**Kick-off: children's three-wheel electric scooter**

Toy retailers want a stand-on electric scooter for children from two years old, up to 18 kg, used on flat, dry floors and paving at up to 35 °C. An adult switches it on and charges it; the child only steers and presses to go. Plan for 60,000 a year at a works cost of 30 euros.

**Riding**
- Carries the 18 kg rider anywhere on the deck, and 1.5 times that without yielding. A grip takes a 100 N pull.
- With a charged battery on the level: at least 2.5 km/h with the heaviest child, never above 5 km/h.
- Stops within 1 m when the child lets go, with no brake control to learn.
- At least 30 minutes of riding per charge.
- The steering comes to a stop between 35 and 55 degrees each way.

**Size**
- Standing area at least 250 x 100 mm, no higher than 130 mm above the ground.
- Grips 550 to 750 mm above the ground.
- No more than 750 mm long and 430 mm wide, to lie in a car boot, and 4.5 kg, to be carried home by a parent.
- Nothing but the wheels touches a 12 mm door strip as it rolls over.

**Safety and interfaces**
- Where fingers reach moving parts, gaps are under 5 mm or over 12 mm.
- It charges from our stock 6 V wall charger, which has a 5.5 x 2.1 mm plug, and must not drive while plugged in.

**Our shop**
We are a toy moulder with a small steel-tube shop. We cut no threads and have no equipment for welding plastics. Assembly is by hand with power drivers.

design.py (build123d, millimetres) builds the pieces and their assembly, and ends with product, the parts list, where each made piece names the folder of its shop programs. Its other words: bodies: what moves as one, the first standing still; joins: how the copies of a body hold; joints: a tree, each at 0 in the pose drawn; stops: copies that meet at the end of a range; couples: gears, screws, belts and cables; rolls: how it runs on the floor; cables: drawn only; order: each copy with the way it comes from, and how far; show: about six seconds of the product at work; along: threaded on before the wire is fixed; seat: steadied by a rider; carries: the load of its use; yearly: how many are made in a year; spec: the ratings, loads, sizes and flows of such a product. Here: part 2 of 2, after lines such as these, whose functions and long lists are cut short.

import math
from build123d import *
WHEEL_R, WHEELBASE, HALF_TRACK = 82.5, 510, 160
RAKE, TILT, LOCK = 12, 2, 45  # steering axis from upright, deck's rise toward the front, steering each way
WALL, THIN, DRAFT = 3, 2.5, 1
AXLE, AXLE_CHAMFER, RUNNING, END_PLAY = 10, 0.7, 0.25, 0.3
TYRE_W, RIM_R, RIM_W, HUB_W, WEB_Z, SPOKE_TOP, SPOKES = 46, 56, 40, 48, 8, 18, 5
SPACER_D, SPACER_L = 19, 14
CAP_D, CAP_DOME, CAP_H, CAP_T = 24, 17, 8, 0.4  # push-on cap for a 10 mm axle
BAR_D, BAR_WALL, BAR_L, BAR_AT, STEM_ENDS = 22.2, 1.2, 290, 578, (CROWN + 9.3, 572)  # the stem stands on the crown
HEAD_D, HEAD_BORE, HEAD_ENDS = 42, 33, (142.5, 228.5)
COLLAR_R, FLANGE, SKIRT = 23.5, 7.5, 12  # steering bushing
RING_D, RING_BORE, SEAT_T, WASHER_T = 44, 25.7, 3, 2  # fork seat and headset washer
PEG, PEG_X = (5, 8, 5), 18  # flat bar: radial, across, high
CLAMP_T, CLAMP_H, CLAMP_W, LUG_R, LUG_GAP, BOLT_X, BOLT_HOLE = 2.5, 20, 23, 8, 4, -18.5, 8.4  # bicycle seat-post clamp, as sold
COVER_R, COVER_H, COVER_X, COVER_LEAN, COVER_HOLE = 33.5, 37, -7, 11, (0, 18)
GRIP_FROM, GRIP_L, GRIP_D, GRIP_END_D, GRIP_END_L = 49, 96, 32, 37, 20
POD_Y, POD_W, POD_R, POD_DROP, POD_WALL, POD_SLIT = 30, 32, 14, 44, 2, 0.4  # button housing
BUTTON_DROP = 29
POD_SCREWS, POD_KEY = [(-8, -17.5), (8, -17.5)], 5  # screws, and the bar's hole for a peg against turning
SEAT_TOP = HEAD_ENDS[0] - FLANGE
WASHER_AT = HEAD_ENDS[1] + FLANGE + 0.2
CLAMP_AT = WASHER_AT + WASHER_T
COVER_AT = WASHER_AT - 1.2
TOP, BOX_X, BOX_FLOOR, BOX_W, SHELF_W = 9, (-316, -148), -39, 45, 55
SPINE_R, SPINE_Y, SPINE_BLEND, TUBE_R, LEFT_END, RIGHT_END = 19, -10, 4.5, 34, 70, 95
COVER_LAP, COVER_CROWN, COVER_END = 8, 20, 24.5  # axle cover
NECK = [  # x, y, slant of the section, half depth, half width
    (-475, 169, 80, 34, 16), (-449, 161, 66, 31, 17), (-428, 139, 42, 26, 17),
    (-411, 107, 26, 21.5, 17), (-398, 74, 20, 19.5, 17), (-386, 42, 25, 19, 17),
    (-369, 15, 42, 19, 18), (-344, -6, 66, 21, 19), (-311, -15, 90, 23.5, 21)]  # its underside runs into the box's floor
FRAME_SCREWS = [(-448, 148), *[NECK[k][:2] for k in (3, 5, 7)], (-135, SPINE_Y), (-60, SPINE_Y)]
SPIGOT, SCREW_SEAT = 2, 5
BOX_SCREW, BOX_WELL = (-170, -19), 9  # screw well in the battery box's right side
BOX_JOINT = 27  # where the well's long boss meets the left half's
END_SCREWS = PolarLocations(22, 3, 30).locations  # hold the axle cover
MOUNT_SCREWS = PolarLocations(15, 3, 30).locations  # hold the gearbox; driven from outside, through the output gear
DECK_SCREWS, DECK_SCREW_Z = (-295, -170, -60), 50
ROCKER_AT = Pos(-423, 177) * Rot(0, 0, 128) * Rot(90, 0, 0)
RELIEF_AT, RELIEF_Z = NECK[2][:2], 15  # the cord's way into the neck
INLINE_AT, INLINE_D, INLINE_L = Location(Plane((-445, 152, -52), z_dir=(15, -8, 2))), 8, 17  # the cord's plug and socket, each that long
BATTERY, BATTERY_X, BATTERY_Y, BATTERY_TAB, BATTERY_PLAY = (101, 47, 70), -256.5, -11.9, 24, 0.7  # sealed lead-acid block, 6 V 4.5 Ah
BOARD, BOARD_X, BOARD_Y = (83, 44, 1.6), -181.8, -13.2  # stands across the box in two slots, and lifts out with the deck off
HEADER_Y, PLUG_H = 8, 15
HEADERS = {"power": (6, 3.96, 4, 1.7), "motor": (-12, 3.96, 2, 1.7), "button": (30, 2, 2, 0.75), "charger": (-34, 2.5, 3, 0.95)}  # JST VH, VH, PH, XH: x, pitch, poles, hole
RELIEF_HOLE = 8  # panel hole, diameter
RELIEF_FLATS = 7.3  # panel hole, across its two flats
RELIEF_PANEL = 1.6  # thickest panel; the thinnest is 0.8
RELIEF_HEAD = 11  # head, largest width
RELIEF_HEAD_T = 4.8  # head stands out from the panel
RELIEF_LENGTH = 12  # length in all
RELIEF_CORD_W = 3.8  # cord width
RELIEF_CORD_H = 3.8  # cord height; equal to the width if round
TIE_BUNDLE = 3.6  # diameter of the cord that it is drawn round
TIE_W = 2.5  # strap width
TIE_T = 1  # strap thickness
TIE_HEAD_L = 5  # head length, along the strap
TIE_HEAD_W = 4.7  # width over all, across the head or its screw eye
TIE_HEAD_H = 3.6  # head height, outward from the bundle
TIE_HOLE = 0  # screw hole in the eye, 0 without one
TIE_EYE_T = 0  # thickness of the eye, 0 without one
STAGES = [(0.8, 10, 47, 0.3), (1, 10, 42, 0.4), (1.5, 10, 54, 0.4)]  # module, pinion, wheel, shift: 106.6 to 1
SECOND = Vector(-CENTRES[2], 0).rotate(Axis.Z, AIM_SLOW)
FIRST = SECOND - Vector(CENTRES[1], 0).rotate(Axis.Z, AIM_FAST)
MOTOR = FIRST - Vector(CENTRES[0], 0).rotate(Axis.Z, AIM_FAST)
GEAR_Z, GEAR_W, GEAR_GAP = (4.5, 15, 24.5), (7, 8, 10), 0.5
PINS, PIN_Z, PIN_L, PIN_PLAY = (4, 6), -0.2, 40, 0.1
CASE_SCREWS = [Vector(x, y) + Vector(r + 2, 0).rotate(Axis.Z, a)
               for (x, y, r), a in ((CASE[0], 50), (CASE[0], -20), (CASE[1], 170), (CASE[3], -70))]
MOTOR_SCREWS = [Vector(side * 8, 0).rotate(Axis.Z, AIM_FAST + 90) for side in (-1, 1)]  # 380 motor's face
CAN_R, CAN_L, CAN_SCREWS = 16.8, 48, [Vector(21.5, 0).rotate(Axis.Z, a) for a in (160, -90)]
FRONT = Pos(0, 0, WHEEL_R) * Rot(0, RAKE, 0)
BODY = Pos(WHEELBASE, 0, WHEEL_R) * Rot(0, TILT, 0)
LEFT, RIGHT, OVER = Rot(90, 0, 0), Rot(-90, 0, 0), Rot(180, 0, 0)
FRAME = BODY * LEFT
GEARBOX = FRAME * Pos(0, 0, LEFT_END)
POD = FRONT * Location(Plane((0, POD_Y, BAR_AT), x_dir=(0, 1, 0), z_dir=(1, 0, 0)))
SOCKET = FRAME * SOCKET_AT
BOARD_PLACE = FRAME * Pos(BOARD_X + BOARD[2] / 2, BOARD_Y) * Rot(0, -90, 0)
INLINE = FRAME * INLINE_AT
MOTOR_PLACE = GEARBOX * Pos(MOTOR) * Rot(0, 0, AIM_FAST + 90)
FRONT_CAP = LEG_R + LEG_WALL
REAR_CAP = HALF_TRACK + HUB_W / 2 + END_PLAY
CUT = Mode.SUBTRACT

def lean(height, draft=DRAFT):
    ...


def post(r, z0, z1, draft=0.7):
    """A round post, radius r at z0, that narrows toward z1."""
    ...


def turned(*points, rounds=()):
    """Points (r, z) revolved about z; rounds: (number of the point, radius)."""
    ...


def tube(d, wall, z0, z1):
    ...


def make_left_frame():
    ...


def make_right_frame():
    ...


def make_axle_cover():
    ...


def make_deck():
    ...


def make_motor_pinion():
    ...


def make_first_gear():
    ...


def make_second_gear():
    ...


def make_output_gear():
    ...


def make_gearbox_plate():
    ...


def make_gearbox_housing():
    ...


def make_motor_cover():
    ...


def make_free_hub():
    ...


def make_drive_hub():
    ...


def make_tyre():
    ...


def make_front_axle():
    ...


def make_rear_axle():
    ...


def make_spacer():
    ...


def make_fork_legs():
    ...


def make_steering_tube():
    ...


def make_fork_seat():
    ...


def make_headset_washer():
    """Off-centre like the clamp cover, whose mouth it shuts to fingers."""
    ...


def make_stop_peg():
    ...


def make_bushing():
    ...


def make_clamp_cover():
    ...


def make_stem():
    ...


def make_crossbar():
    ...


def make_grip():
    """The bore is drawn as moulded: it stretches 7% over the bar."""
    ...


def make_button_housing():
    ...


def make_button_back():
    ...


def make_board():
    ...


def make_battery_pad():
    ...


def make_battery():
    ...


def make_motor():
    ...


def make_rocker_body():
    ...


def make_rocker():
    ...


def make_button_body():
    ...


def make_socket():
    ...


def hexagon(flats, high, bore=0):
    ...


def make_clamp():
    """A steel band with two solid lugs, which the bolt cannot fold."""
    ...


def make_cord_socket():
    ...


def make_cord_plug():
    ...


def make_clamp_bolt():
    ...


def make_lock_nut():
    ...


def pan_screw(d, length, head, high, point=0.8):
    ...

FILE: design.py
def make_axle_cap():
    r, bite = CAP_DOME / 2, AXLE / 2 - 0.15
    with BuildPart() as cap:
        add(turned((0, 0), (CAP_D / 2, 0), (CAP_D / 2, 0.7), (r, 0.7), (r, CAP_H), (0, CAP_H), rounds=[(4, 5)]))
        add(turned((0, 0), (r - CAP_T, 0), (r - CAP_T, CAP_H - CAP_T), (0, CAP_H - CAP_T), rounds=[(2, 5 - CAP_T)]), mode=CUT)
        add(turned((r - 0.7, 0), (r - 0.2, 0), (r - 0.2, 0.3), (bite, 1.7), (bite, 1.3)))  # sprung teeth
    return cap.part


def make_end_plug():
    r = BAR_D / 2 - BAR_WALL
    with BuildPart() as plug:
        add(turned((0, 0), (r - 2.4, 0), (r - 2.4, -11), (r - 1.2, -11), (r - 1.2, 0), (12.5, 0), (12.5, 3), (0, 3), rounds=[(6, 2)]))
        with Locations(*[(0, 0, -2.4 * k) for k in range(1, 5)]):
            add(tube(2 * r + 0.6, 1.7, 0, 0.9))
    return plug.part


def make_relief_bushing():
    tail, corner = RELIEF_LENGTH - RELIEF_HEAD_T, min(RELIEF_CORD_W, RELIEF_CORD_H) / 2 - 0.01
    with BuildPart() as bushing:
        Cylinder(RELIEF_HOLE / 2 - 0.1, RELIEF_PANEL + 0.1, align=(Align.CENTER, Align.CENTER, Align.MAX))
        with Locations((0, 0, -tail)):
            Cone(RELIEF_HOLE / 2 - 0.9, RELIEF_HOLE / 2 + 0.5, tail - RELIEF_PANEL - 0.1, align=(Align.CENTER, Align.CENTER, Align.MIN))  # snaps behind the panel
        Box(2 * RELIEF_HOLE, RELIEF_FLATS - 0.2, 2 * RELIEF_LENGTH, mode=Mode.INTERSECT)
        with BuildSketch():
            Circle(RELIEF_HEAD / 2)
            Rectangle(RELIEF_HEAD, RELIEF_FLATS + 2.4, mode=Mode.INTERSECT)
        extrude(amount=RELIEF_HEAD_T)
        fillet(bushing.faces().sort_by(Axis.Z)[-1].edges(), 0.8)
        with BuildSketch(Plane.XY.offset(-tail)):
            RectangleRounded(RELIEF_CORD_W, RELIEF_CORD_H, corner)
        extrude(amount=RELIEF_LENGTH, mode=Mode.SUBTRACT)
        for y, z in ((0.5, -tail), (-0.5, -0.35 * tail), (0.5, 0.4 * RELIEF_HEAD_T)):
            with BuildSketch(Plane.XY.offset(z)):
                with Locations((0, y)):
                    RectangleRounded(RELIEF_CORD_W, RELIEF_CORD_H, corner)
            extrude(amount=0.4 * tail, mode=Mode.SUBTRACT)  # what stays between are the ridges that bend and grip the cord
        with Locations((0, 0, -tail)):
            Box(2 * RELIEF_HOLE, 0.3, tail, align=(Align.CENTER, Align.CENTER, Align.MIN), mode=Mode.SUBTRACT)  # split between the halves
        with Locations((0, 0, 0)):
            Box(RELIEF_HEAD, 0.3, RELIEF_HEAD_T, align=(Align.MAX, Align.CENTER, Align.MIN), mode=Mode.SUBTRACT)  # the other side of the head is the hinge
    return bushing.part


def make_tie_tie():
    r = TIE_BUNDLE / 2
    with BuildPart() as tie:
        with Locations((-r - TIE_T / 2, 0, -r - TIE_HEAD_H / 2)):
            Box(TIE_HEAD_L, TIE_HEAD_W, TIE_HEAD_H)
            fillet(tie.edges().filter_by(Axis.Z), TIE_HEAD_L / 5)
            fillet(tie.faces().sort_by(Axis.Z)[0].edges(), TIE_T / 3)
            Box(TIE_T * 2, TIE_W + 0.6, TIE_HEAD_H, mode=Mode.SUBTRACT)  # the slot for the tail
            Box(TIE_T, TIE_W, TIE_HEAD_H)  # the tail, cut flush
        with BuildSketch(Plane.XZ):  # the strap leaves the head sideways and comes back down into it
            Circle(r + TIE_T)
            with Locations((-(r + TIE_T) / 2, -(r + TIE_T) / 2)):
                Rectangle(r + TIE_T, r + TIE_T)
            Circle(r, mode=Mode.SUBTRACT)
            with Locations((-r / 2, -r / 2)):
                Rectangle(r, r, mode=Mode.SUBTRACT)
        extrude(amount=TIE_W / 2, both=True)
        if TIE_HOLE:  # the screw eye below the head, its back flush with the head's side, so that the tail runs along the wall
            with BuildSketch(Plane((-r - TIE_T / 2 - TIE_HEAD_L / 2, 0, -r - TIE_HEAD_H - TIE_HOLE), (0, 1, 0), (1, 0, 0))):
                Circle(TIE_HOLE)
                with Locations((0, TIE_HOLE / 2 + 0.5)):
                    Rectangle(1.4 * TIE_HOLE, TIE_HOLE + 1)
                Circle(TIE_HOLE / 2, mode=Mode.SUBTRACT)
            extrude(amount=TIE_EYE_T)
    return tie.part


def seen(place, point=(0, 0, 0)):
    return [round(v, 3) for v in (place * Pos(point)).position]


def way(place, direction=(0, 0, 1)):
    return [round(v, 5) for v in (place * Pos(direction)).position - place.position]


def lead(d, colour, *stops):
    """A wire through stops (body, place, point)."""
    points = [Vector(seen(place, point)) for _, place, point in stops]
    ways = [(b - a).normalized() for a, b in zip(points[:1] + points, points[1:] + points[-1:])]
    return {"d": d, "finish": f"{colour} plastic", "through": [[stop[0], list(p), list(w)] for stop, p, w in zip(stops, points, ways)]}


def inside(*points):
    return [("frame", FRAME, p) for p in points]


def header(name, pole):
    x, pitch, _, _ = HEADERS[name]
    return [("frame", BOARD_PLACE, (x + pole * pitch, HEADER_Y, BOARD[2] + z)) for z in (PLUG_H, 0)]


def over_the_board(z):
    return inside((BOARD_X + 9, 4, z), (BOARD_X, 11.5, z), (BOARD_X - 16, 6, z))


def down_the_neck(offset, z):
    """Between screw bosses and seam pins, then along the battery's left side."""
    stations = [Vector(x, y, z) + Vector(offset, 0).rotate(Axis.Z, slant) for x, y, slant, _, _ in NECK[3:-1]]
    level = math.copysign(2.2, offset) + z
    return inside(*stations, (BOX_X[0], -11 + offset, z), (-310, level, 22), (-309, level, 35), (-300, level, 38.5), (-222, level, 38.5), (-205, level, 38.5))


def wiring():
    # Switch, sleeve and centre pin of the socket: a plug parts the first two, and the relay cannot pull in.
    wires = [lead(1.5, colour, ("frame", SOCKET, (0, tag, -18)), ("frame", SOCKET, (2.5 - 2.5 * pole, tag + 1, -22)), *over_the_board(2.5 * pole - 33.5), *header("charger", pole))
             for pole, (tag, colour) in enumerate(((4, "blue"), (-4, "black"), (0, "red")))]
    for pole, side, colour in ((0, 1, "red"), (1, -1, "black")):  # battery, rocker switch and motor take push-on receptacles
        tab = (BATTERY_X + BATTERY[0] / 2 + 5, BATTERY_Y + 15, side * BATTERY_TAB)
        wires += [
            lead(2, colour, *inside(tab, (tab[0] + 6, tab[1], side * (BATTERY_TAB - 4)), (tab[0] - 1, 1, 15 - 3 * pole)), *header("power", 2 + pole)),
            lead(2, "red", ("frame", FRAME * ROCKER_AT, (7 * pole, 0, -19)), ("frame", FRAME * ROCKER_AT, (7 * pole - 4, side * 1.2, -25)),
                 *inside((-418, 138, side * 1.2)), *down_the_neck(7.9, side * 1.2), *inside((-201, 8 + side, 29), (-201, 7 + side, 14)), *header("power", pole)),
            lead(2, colour, ("frame", MOTOR_PLACE, (side * 9.15, 0, -42)), ("frame", MOTOR_PLACE, (side * 2, 0, -44.5)), ("frame", MOTOR_PLACE, (side * 1.5, 0, -56)),
                 *inside((-122, -17, 6 + side), (-135, -17.9, 3 + side), (-146, -18, 3 + side), (-158, -10, side - 3)), *over_the_board(4 * pole - 12), *header("motor", pole)),
            lead(1.8, "black", ("steering", POD, (side * 2.5, -BUTTON_DROP, POD_R - 22)), ("steering", POD, (side * 2, -BUTTON_DROP - 5.5, -6)),
                 *[("steering", POD, (side * 0.9, -POD_DROP - z, 0)) for z in (-7.5, -4, 14, 22)],
                 *[("steering", FRONT, (x + side * 0.9, y, z)) for x, y, z in ((6, 30, 430), (2, 21, 320), (*COVER_HOLE, 280), (*COVER_HOLE, 266), (-7, 28, 238))],
                 *inside((-472, 202, -42 + side), (-478, 181, -54 + side)), *[("frame", INLINE, (side * 0.9, 0, -INLINE_L - z)) for z in (8, 0)]),
            lead(1.8, "black", *[("frame", INLINE, (side * 0.9, 0, INLINE_L + z)) for z in (0, 4)],
                 *inside(*[(RELIEF_AT[0], RELIEF_AT[1] + side * 0.9, z) for z in (-30, -22, -9, -5)]), *down_the_neck(-7.9, side * 1.2), *header("button", pole))]
    return wires


if __name__ == "__main__":
    free_hub, tyre, spacer, bushing, grip = make_free_hub(), make_tyre(), make_spacer(), make_bushing(), make_grip()
    cap, plug = make_axle_cap(), make_end_plug()
    screw, deck_screw = pan_screw(3.5, 16, 6.6, 2.9), pan_screw(3.5, 13, 6.6, 2.9)
    small_screw, motor_screw = pan_screw(2.9, 13, 5.5, 2.4), pan_screw(2.5, 6, 5, 2.1, 0.12)
    front_wheel, drive_wheel = FRONT * LEFT * Rot(0, 0, 180 + RAKE), FRAME * Pos(0, 0, HALF_TRACK)
    free_wheel, right_end = BODY * RIGHT * Pos(0, 0, HALF_TRACK), FRAME * Pos(0, 0, -RIGHT_END) * Rot(0, 180, 0)
    pod_back, button = POD * Rot(0, 180, 0), POD * Pos(0, -BUTTON_DROP, POD_R)

    bolt = FRONT * Pos(BOLT_X, 0, CLAMP_AT + CLAMP_H / 2)
    lug, sides = CLAMP_W / 2, (LEFT, RIGHT)
    assembly = Compound(children=[
        FRAME * make_left_frame(),  # Left frame-1
        FRAME * make_right_frame(),  # Right frame-1
        right_end * make_axle_cover(),  # Axle cover-1
        BODY * make_deck(),  # Deck-1
        GEARBOX * make_gearbox_plate(),  # Gearbox plate-1
        GEARBOX * make_gearbox_housing(),  # Gearbox housing-1
        GEARBOX * Pos(MOTOR) * make_motor_cover(),  # Motor cover-1
        MOTOR_PLACE * make_motor(),  # Motor-1
        MOTOR_PLACE * post(1.15, -2.9, 12, 0),  # Motor shaft-1
        GEARBOX * Pos(MOTOR) * Pos(0, 0, GEAR_Z[0] - GEAR_GAP) * make_motor_pinion(),  # Motor pinion-1
        GEARBOX * Pos(FIRST) * Pos(0, 0, GEAR_Z[0]) * make_first_gear(),  # First gear-1
        GEARBOX * Pos(SECOND) * Pos(0, 0, GEAR_Z[1]) * make_second_gear(),  # Second gear-1
        GEARBOX * Pos(0, 0, GEAR_Z[2]) * make_output_gear(),  # Output gear-1
        GEARBOX * Pos(FIRST) * Pos(0, 0, PIN_Z) * post(PINS[0] / 2, 0, PIN_L, 0),  # First pin-1
        GEARBOX * Pos(SECOND) * Pos(0, 0, PIN_Z) * post(PINS[1] / 2, 0, PIN_L, 0),  # Second pin-1
        FRAME * make_rear_axle(),  # Rear axle-1
        front_wheel * make_front_axle(),  # Front axle-1
        drive_wheel * make_drive_hub(),  # Drive hub-1
        *[place * free_hub for place in (front_wheel, free_wheel)],  # Free hub
        *[place * tyre for place in (front_wheel, free_wheel, drive_wheel)],  # Tyre
        *[FRONT * side * Pos(0, 0, HUB_W / 2 + END_PLAY + k * SPACER_L) * spacer for side in sides for k in (0, 1)],  # Spacer

        right_end * Pos(0, 0, COVER_END + SPACER_L + 0.1) * OVER * spacer,  # Spacer-5
        right_end * Pos(0, 0, COVER_END + SPACER_L + 0.2) * tube(20, 4.75, 0, 2),  # Axle washer-1
        *[place * side * Pos(0, 0, z) * cap for place, z in ((FRONT, FRONT_CAP), (BODY, REAR_CAP)) for side in sides],  # Axle cap
        FRONT * make_fork_legs(),  # Fork legs-1
        FRONT * make_steering_tube(),  # Steering tube-1
        FRONT * Pos(0, 0, SEAT_TOP - SEAT_T) * make_fork_seat(),  # Fork seat-1
        FRONT * Pos(PEG_X, 0, SEAT_TOP) * make_stop_peg(),  # Stop peg-1
        FRONT * Pos(0, 0, SEAT_TOP) * OVER * bushing,  # Bushing-1
        FRONT * Pos(0, 0, HEAD_ENDS[1] + FLANGE) * bushing,  # Bushing-2
        FRONT * Pos(0, 0, WASHER_AT) * make_headset_washer(),  # Headset washer-1
        FRONT * Pos(0, 0, CLAMP_AT + CLAMP_H / 2) * make_clamp(),  # Clamp-1
        bolt * RIGHT * Pos(0, 0, lug) * make_clamp_bolt(),  # Clamp bolt-1
        bolt * LEFT * Pos(0, 0, lug) * tube(16, 3.8, 0, 1.6),  # Clamp washer-1
        bolt * LEFT * Pos(0, 0, lug + 1.6) * make_lock_nut(),  # Clamp nut-1
        FRONT * Pos(0, 0, COVER_AT) * make_clamp_cover(),  # Clamp cover-1
        FRONT * make_stem(),  # Stem-1
        FRONT * Pos(0, 0, BAR_AT) * LEFT * make_crossbar(),  # Crossbar-1
        *[FRONT * Pos(0, 0, BAR_AT) * side * Pos(0, 0, GRIP_FROM) * grip for side in sides],  # Grip
        *[FRONT * Pos(0, 0, BAR_AT) * side * Pos(0, 0, BAR_L / 2) * plug for side in sides],  # End plug
        POD * make_button_housing(),  # Button housing-1
        pod_back * make_button_back(),  # Button back-1
        button * make_button_body(),  # Button body-1
        button * turned((0, -0.5), (5, -0.5), (5, 4.5), (0, 4.5), rounds=[(2, 2)]),  # Button-1
        button * Pos(0, 0, -POD_WALL - 3) * hexagon(14, 3, 12),  # Button nut-1
        POD * LEFT * Pos(0, 0, POD_DROP) * turned((1.8, -4), (4.5, -4), (4.5, -2.1), (3, -2.1), (3, 0), (4, 0), (2.6, 15), (1.8, 15)),  # Cable sleeve-1
        POD * Pos(0, 4 + TIE_HEAD_W / 2 - POD_DROP) * Rot(0, 90, 0) * make_tie_tie(),  # Cable tie-1
        FRAME * Pos(*RELIEF_AT, -RELIEF_Z) * OVER * make_relief_bushing(),  # Strain relief-1
        INLINE * make_cord_socket(),  # Cord socket-1
        INLINE * make_cord_plug(),  # Cord plug-1
        FRAME * ROCKER_AT * make_rocker_body(),  # Rocker switch-1
        FRAME * ROCKER_AT * Pos(0, 0, 1) * Rot(0, -10, 0) * make_rocker(),  # Rocker-1
        SOCKET * make_socket(),  # Charging socket-1
        SOCKET * Pos(0, 0, -WALL - 4.3) * hexagon(14, 4.3, 12),  # Socket nut-1
        FRAME * Pos(BATTERY_X, BATTERY_Y) * make_battery(),  # Battery-1
        BODY * Pos(BATTERY_X, 0, BATTERY_Y + BATTERY[1] / 2) * make_battery_pad(),  # Battery pad-1
        BOARD_PLACE * make_board(),  # Board-1
        *[FRAME * Pos(x, y, -SCREW_SEAT) * OVER * screw for x, y in FRAME_SCREWS],  # Frame screw
        FRAME * Pos(*BOX_SCREW, BOX_JOINT - WALL) * OVER * screw,  # Frame screw-7
        *[GEARBOX * at * Pos(0, 0, WALL) * screw for at in MOUNT_SCREWS] + [right_end * at * Pos(0, 0, -WALL) * OVER * screw for at in END_SCREWS],  # End screw
        *[GEARBOX * Pos(at) * OVER * screw for at in CASE_SCREWS],  # Gearbox screw
        *[BODY * Pos(x, side * DECK_SCREW_Z, TOP - 4 + lean(DECK_SCREW_Z - 3.3)) * OVER * deck_screw for x in DECK_SCREWS for side in (-1, 1)],  # Deck screw
        *[GEARBOX * Pos(MOTOR + at) * Pos(0, 0, WALL) * tube(6, 1.65, 0, 0.5) for at in MOTOR_SCREWS],  # Spring washer
        *[GEARBOX * Pos(MOTOR + at) * Pos(0, 0, WALL + 0.5) * motor_screw for at in MOTOR_SCREWS],  # Motor screw
        *[GEARBOX * Pos(MOTOR + at) * Pos(0, 0, WALL) * small_screw for at in CAN_SCREWS],  # Cover screw
        *[pod_back * Pos(x, y, 2.5) * small_screw for x, y in POD_SCREWS],  # Button screw
    ])


def made(name, material, finish, folder=None):
    return name, {"folder": folder or name.lower().replace(" ", "_"), "material": material, "finish": finish}


def bought(name, sold_as, material=None, finish=None, grams=None, **more):
    return name, {"bought": sold_as, **({"material": material, "finish": finish, "grams": grams} if material else {}), **more}


def thread(male, d, pitch, z0, z1, x=0):
    return {"male": male, "d": d, "pitch": pitch, "from": [x, 0, z0], "to": [x, 0, z1]}


def copies(name, last, first=1):
    return [f"{name}-{k}" for k in range(first, last + 1)]


def put(names, direction=None, travel=40):
    names = [names] if isinstance(names, str) else names
    return {"put": names, **({"from": direction, "travel": travel} if direction else {})}


def group(name, *steps):
    return {"group": name, "steps": list(steps)}


def hinge(name, on, place, **more):
    return {"name": name, "type": "hinge", "on": on, "moves": name, "at": seen(place), "axis": [0, -1, 0], **more}


GREY, WHITE, PAINT = "#737373 plastic", "#dedede plastic", "#828282 paint"
MOTOR_NAME, ROCKER_NAME = "small brushed DC motor 380, 6 V, 13000 rpm, 13.5 A at stall", "snap-in on/off rocker switch 10 A, for a 19.2 x 13 opening"
BUTTON_NAME, SOCKET_NAME = "push button M12 with 18 mm bezel, momentary, 2 A, 3 N", "charging jack for a 5.5 x 2.1 plug, M12 panel mount, 1 A"
INLINE_NAME = "in-line plug and socket, 2 poles, moulded on 3.6 mm cord, 2 A"
FROM_LEFT, FROM_RIGHT = [0, -1, 0], [0, 1, 0]
ABOVE, BELOW, AXIS_UP, AXIS_DOWN = way(BODY), way(BODY * OVER), way(FRONT), way(FRONT * OVER)
WHEELS = {"front wheel": "Free hub-1", "free wheel": "Free hub-2", "drive wheel": "Drive hub-1"}
RATIO = math.prod(wheel / pinion for _, pinion, wheel, _ in STAGES)

product = {
    "name": "Children's three-wheel electric scooter",
    "yearly": 60000,
    "pieces": dict([
        *[made(name, "PP-GF30", GREY) for name in ("Left frame", "Right frame", "Gearbox plate")],
        *[made(name, "PP", GREY) for name in ("Gearbox housing", "Motor cover", "Axle cover")],
        *[made(name, "PP", "#858585 plastic") for name in ("Deck", "Clamp cover")],
        *[made(name, "ASA", "#858585 plastic") for name in ("Button housing", "Button back")],
        *[made(name, "PP", WHITE) for name in ("Free hub", "Drive hub", "Spacer")],
        made("Tyre", "foam", WHITE),  # hard EVA
        made("Grip", "foam", "#5c5c5c rubber"),  # soft EVA
        made("Battery pad", "foam", "black rubber"),
        made("Bushing", "acetal (POM)", GREY),
        made("Motor pinion", "sintered steel", "steel"),
        made("First gear", "acetal (POM)", "white plastic"),
        made("Second gear", "PA6", "white plastic"),
        made("Output gear", "acetal (POM)", "white plastic"),
        *[made(name, "mild steel S235", "zinc steel") for name in ("Front axle", "Headset washer")],
        made("Rear axle", "steel C45", "zinc steel"),
        *[made(name, "mild steel S235", PAINT) for name in ("Fork legs", "Steering tube", "Fork seat", "Stop peg", "Stem", "Crossbar")],
        made("Board", "FR4", "green plastic"),
        bought("Motor", MOTOR_NAME, "steel", "zinc steel", 70, threads=[thread(False, 2.5, 0.45, 0, -3, x) for x in (-8, 8)]),
        bought("Motor shaft", MOTOR_NAME, "steel", "steel", 0.5),
        bought("Battery", "sealed lead-acid battery 6 V 4.5 Ah, 70 x 47 x 101", "ABS", "black plastic", 750),
        bought("Rocker switch", ROCKER_NAME, "pa66", "black plastic", 3),
        bought("Rocker", ROCKER_NAME, "pa66", "black plastic", 1),
        bought("Button body", BUTTON_NAME, "pa66", "black plastic", 4, threads=[thread(True, 12, 0.75, 0, -12)]),
        bought("Button", BUTTON_NAME, "stainless steel 304", "stainless steel", 1),
        bought("Button nut", BUTTON_NAME, "nickel brass", "nickel", 1, threads=[thread(False, 12, 0.75, 0, 3)]),
        bought("Charging socket", SOCKET_NAME, "pa6", "black plastic", 2.4, threads=[thread(True, 12, 1, 0, -14)]),
        bought("Socket nut", SOCKET_NAME, "nickel brass", "nickel", 2, threads=[thread(False, 12, 1, 0, 4.3)]),
        bought("Cable sleeve", "cable strain relief sleeve for a 6 mm hole, 3.6 mm cord", "rubber", "black rubber", 0.6),
        bought("Cable tie", "cable tie 2.5 x 100, nylon, 80 N", "pa66", "white plastic", 0.3, flexible=True),
        bought("Strain relief", "strain relief bushing, hole 8 x 7.3, round cord 3.8", "pa6", "black plastic", 0.5),
        *[bought(name, INLINE_NAME, "PVC", "black plastic", 1.5) for name in ("Cord socket", "Cord plug")],
        bought("Clamp", "bicycle seat-post clamp for 25.4 tube, steel, with solid lugs for an M8 bolt at 10 N m", "steel", "zinc steel", 52),
        bought("Axle cap", "push-on hat cap for a 10 mm axle, 24 mm flange, steel", "spring steel", "chrome", 2.3, flexible=True),
        bought("End plug", "ribbed end plug for tube dia. 22.2 x 1.2", "polyethylene", GREY, 2, flexible=True),
        bought("First pin", "ISO2338 4x40"),
        bought("Second pin", "ISO2338 6x40"),
        bought("Axle washer", "ISO7089 M10"),
        bought("Clamp bolt", "ISO4017 M8x35"),
        bought("Clamp washer", "ISO7089 M8"),
        bought("Clamp nut", "ISO7040 M8"),
        bought("Spring washer", "DIN137 M2.5"),
        bought("Motor screw", "ISO7045 M2.5x6"),
        *[bought(name, "TAPPING 3.5x16") for name in ("Frame screw", "End screw", "Gearbox screw")],
        *[bought(name, "TAPPING 2.9x13") for name in ("Cover screw", "Button screw")],
        bought("Deck screw", "TAPPING 3.5x13"),
    ]),
    "bodies": {
        "frame": ["Left frame-1"],
        "steering": [f"{name}-1" for name in (
            "Fork legs", "Steering tube", "Fork seat", "Stop peg", "Front axle", "Headset washer", "Clamp", "Clamp bolt", "Clamp washer", "Clamp nut",
            "Clamp cover", "Stem", "Crossbar", "Button housing", "Button back", "Button body", "Button nut", "Cable sleeve", "Cable tie")]
        + copies("Spacer", 4) + [copy for name in ("Axle cap", "Grip", "End plug", "Button screw") for copy in copies(name, 2)],
        "front wheel": ["Free hub-1", "Tyre-1"],
        "free wheel": ["Free hub-2", "Tyre-2"],
        "drive wheel": ["Drive hub-1", "Tyre-3", "Output gear-1"],  # the lobes couple hub and gear with 0.3 of play
        "motor": ["Motor shaft-1", "Motor pinion-1"],
        "first gear": ["First gear-1"],
        "second gear": ["Second gear-1"],
        "button": ["Button-1"],
        "main switch": ["Rocker-1"],
    },
    "joins": [
        ["Fork legs-1", "Steering tube-1", "weld"],  # MIG, all round, before the seat is on
        ["Fork seat-1", "Steering tube-1", "weld"],  # MIG, two stitches from below: ahead of the crown and behind it
        ["Stop peg-1", "Fork seat-1", "weld"],  # resistance weld, with no bead
        ["Stem-1", "Crossbar-1", "weld"],  # MIG
        ["Clamp-1", "Steering tube-1", "clamp"],
        ["Steering tube-1", "Stem-1", "clamp"],
        ["Clamp cover-1", "Stem-1", "press"],  # its ribs grip; it slides under a hand's push
        *[[name, half, "press"] for name in copies("Bushing", 2) for half in ("Left frame-1", "Right frame-1")],  # the skirt's ribs grip
        *[[name, "Crossbar-1", "clamp"] for name in ("Button housing-1", "Button back-1")],
        *[[name, "Crossbar-1", "press"] for name in copies("Grip", 2) + copies("End plug", 2)],
        *[[name, "Front axle-1", "press"] for name in copies("Axle cap", 2)],  # sprung teeth bite the rod
        *[[name, "Rear axle-1", "press"] for name in copies("Axle cap", 4, 3)],  # sprung teeth bite the rod
        *[[f"Tyre-{k}", hub, "overmould"] for k, hub in enumerate(WHEELS.values(), 1)],
        ["Motor pinion-1", "Motor shaft-1", "press"],
        *[["Rocker switch-1", half, "snap"] for half in ("Left frame-1", "Right frame-1")],
        ["Strain relief-1", "Right frame-1", "snap"],
        ["Battery pad-1", "Battery-1", "glue"],  # self-adhesive
    ],
    "joints": [
        hinge("steering", "frame", FRONT, axis=AXIS_UP, range=[-LOCK, LOCK], holds_by="hand"),
        hinge("front wheel", "steering", FRONT),
        hinge("free wheel", "frame", BODY * Pos(0, HALF_TRACK, 0)),
        hinge("drive wheel", "frame", BODY * Pos(0, -HALF_TRACK, 0)),
        hinge("motor", "frame", MOTOR_PLACE, axis=FROM_RIGHT),
        hinge("first gear", "frame", GEARBOX * Pos(FIRST), axis=FROM_RIGHT),
        hinge("second gear", "frame", GEARBOX * Pos(SECOND), axis=FROM_RIGHT),
        hinge("main switch", "frame", FRAME * ROCKER_AT * Pos(0, 0, 1), axis=way(FRAME * ROCKER_AT, (0, 1, 0)), range=[0, 20]),
        {"name": "button", "type": "slide", "on": "steering", "moves": "button", "at": seen(POD, (0, -BUTTON_DROP, POD_R)), "axis": way(POD * OVER), "range": [0, 1.5]},
    ],
    "stops": [{"joint": "steering", "at": at, "between": ["Stop peg-1", "Bushing-1"]} for at in (-LOCK, LOCK)],
    "couples": [
        {"follows": "first gear", "drive": "motor", "ratio": -STAGES[0][1] / STAGES[0][2], "between": ["First gear-1", "Motor pinion-1"]},
        {"follows": "second gear", "drive": "first gear", "ratio": -STAGES[1][1] / STAGES[1][2], "between": ["Second gear-1", "First gear-1"]},
        {"follows": "drive wheel", "drive": "second gear", "ratio": STAGES[2][1] / STAGES[2][2], "between": ["Output gear-1", "Second gear-1"]},
    ],
    "rolls": {"along": [-1, 0, 0], "wheels": [["front wheel", "Tyre-1"], ["free wheel", "Tyre-2"], ["drive wheel", "Tyre-3"]], "driven_by": "drive wheel"},
    "cables": wiring(),
    "order": [
        group("motor", put(["Motor-1", "Motor shaft-1"]), put("Motor pinion-1", FROM_LEFT)),
        group("gearbox", put("Gearbox plate-1"), put("@motor", FROM_RIGHT), *[put(copies(name, 2), FROM_LEFT) for name in ("Spring washer", "Motor screw")],
              put("Motor cover-1", FROM_RIGHT, 60), put(copies("Cover screw", 2), FROM_LEFT), put(["First pin-1", "Second pin-1"], FROM_LEFT),
              *[put(f"{name}-1", FROM_LEFT, 70) for name in ("First gear", "Second gear", "Output gear", "Gearbox housing")], put(copies("Gearbox screw", 4), FROM_RIGHT)),
        # The strain relief is closed on the cord socket's lead, on which the socket then hangs; the leads are laid in the neck before the halves meet.
        group("right half", put("Right frame-1"), put("Axle cover-1", FROM_RIGHT), put(copies("End screw", 6, 4), FROM_LEFT, 110), put("Strain relief-1", FROM_RIGHT),
              put("Charging socket-1", way(SOCKET), 25), put("Socket nut-1", way(SOCKET * OVER), 25)),
        group("seat", put("Fork seat-1"), put("Stop peg-1", AXIS_UP)),
        group("fork", put("Steering tube-1"), put("Fork legs-1", AXIS_DOWN), put("@seat", AXIS_UP, 140)),
        group("handlebar", put("Stem-1"), put("Crossbar-1", AXIS_UP)),
        *[group(name, put(hub), put(f"Tyre-{k}", FROM_LEFT, 60)) for k, (name, hub) in enumerate(WHEELS.items(), 1)],  # the tyre is moulded in place
        group("front end", put("@fork"), put("@front wheel", AXIS_DOWN, 120), *[put(name, AXIS_DOWN, 100) for name in copies("Spacer", 4)],
              put("Front axle-1", FROM_LEFT, 130), put("Axle cap-1", FROM_LEFT), put("Axle cap-2", FROM_RIGHT), put("Bushing-1", AXIS_UP, 140)),
        group("thumb switch", put("Button housing-1"), put(["Button body-1", "Button-1"], way(POD)), put("Button nut-1", way(POD * OVER)), put("Cable sleeve-1", way(POD * OVER)),
              put("Cable tie-1", way(POD * OVER))),
        group("controls", put("@handlebar"), put("Clamp cover-1", AXIS_DOWN, 160), put("@thumb switch", way(POD)), put("Button back-1", way(POD * OVER)),
              put(copies("Button screw", 2), way(POD * OVER)), put("Grip-1", FROM_LEFT, 110), put("Grip-2", FROM_RIGHT, 110), put("End plug-1", FROM_LEFT), put("End plug-2", FROM_RIGHT)),
        put("Left frame-1"), put("@gearbox", FROM_LEFT, 70), put(copies("End screw", 3), FROM_LEFT, 80),
        put("@right half", FROM_RIGHT, 60), put(copies("Frame screw", len(FRAME_SCREWS) + 1), FROM_RIGHT, 100), put(["Rocker switch-1", "Rocker-1"], way(FRAME * ROCKER_AT)),
        put("Battery-1", ABOVE, 70), put("Board-1", ABOVE, 70), put("Battery pad-1", ABOVE), put("Deck-1", ABOVE, 60), put(copies("Deck screw", 6), BELOW, 60),
        put("@front end", AXIS_DOWN, 140), *[put(name, AXIS_UP, 50) for name in ("Bushing-2", "Headset washer-1", "Clamp-1")],
        # The nut is tightened once the stem is in, with the cover slid up
        put("Clamp bolt-1", FROM_RIGHT), put("Clamp washer-1", FROM_LEFT), put("Clamp nut-1", FROM_LEFT), put("@controls", AXIS_UP, 150),
        put("Cord socket-1", FROM_RIGHT), put("Cord plug-1", way(INLINE * OVER), 10),
        put("@drive wheel", FROM_LEFT, 60), put("Rear axle-1", FROM_LEFT, 390), put("Axle cap-3", FROM_LEFT),
        *[put(name, FROM_RIGHT, 90) for name in ("Spacer-5", "Axle washer-1", "@free wheel", "Axle cap-4")],
    ],
    "show": [
        {"move": {"main switch": 20}, "seconds": 0.5},
        {"move": {"button": 1.5}, "seconds": 0.4},
        {"move": {"motor": 360 * RATIO}, "seconds": 2.5, "steady": True},
        {"move": {"button": 0}, "seconds": 0.3},
        {"move": {"steering": LOCK}, "seconds": 0.7},
        {"move": {"steering": -LOCK}, "seconds": 1},
        {"move": {"steering": 0}, "seconds": 0.6},
    ],
    "carries": [{"on": ["Deck-1"], "newtons": 180}],  # a rider of 18 kg
    "seat": "Deck-1",  # the rider stands on it
    "spec": {"volts": 6, "watts": 17, "run_hours": 0.67, "size": [675, 385, 666], "grams": 3800, "loads": [{"on": "Deck-1", "newtons": 180}]},
}
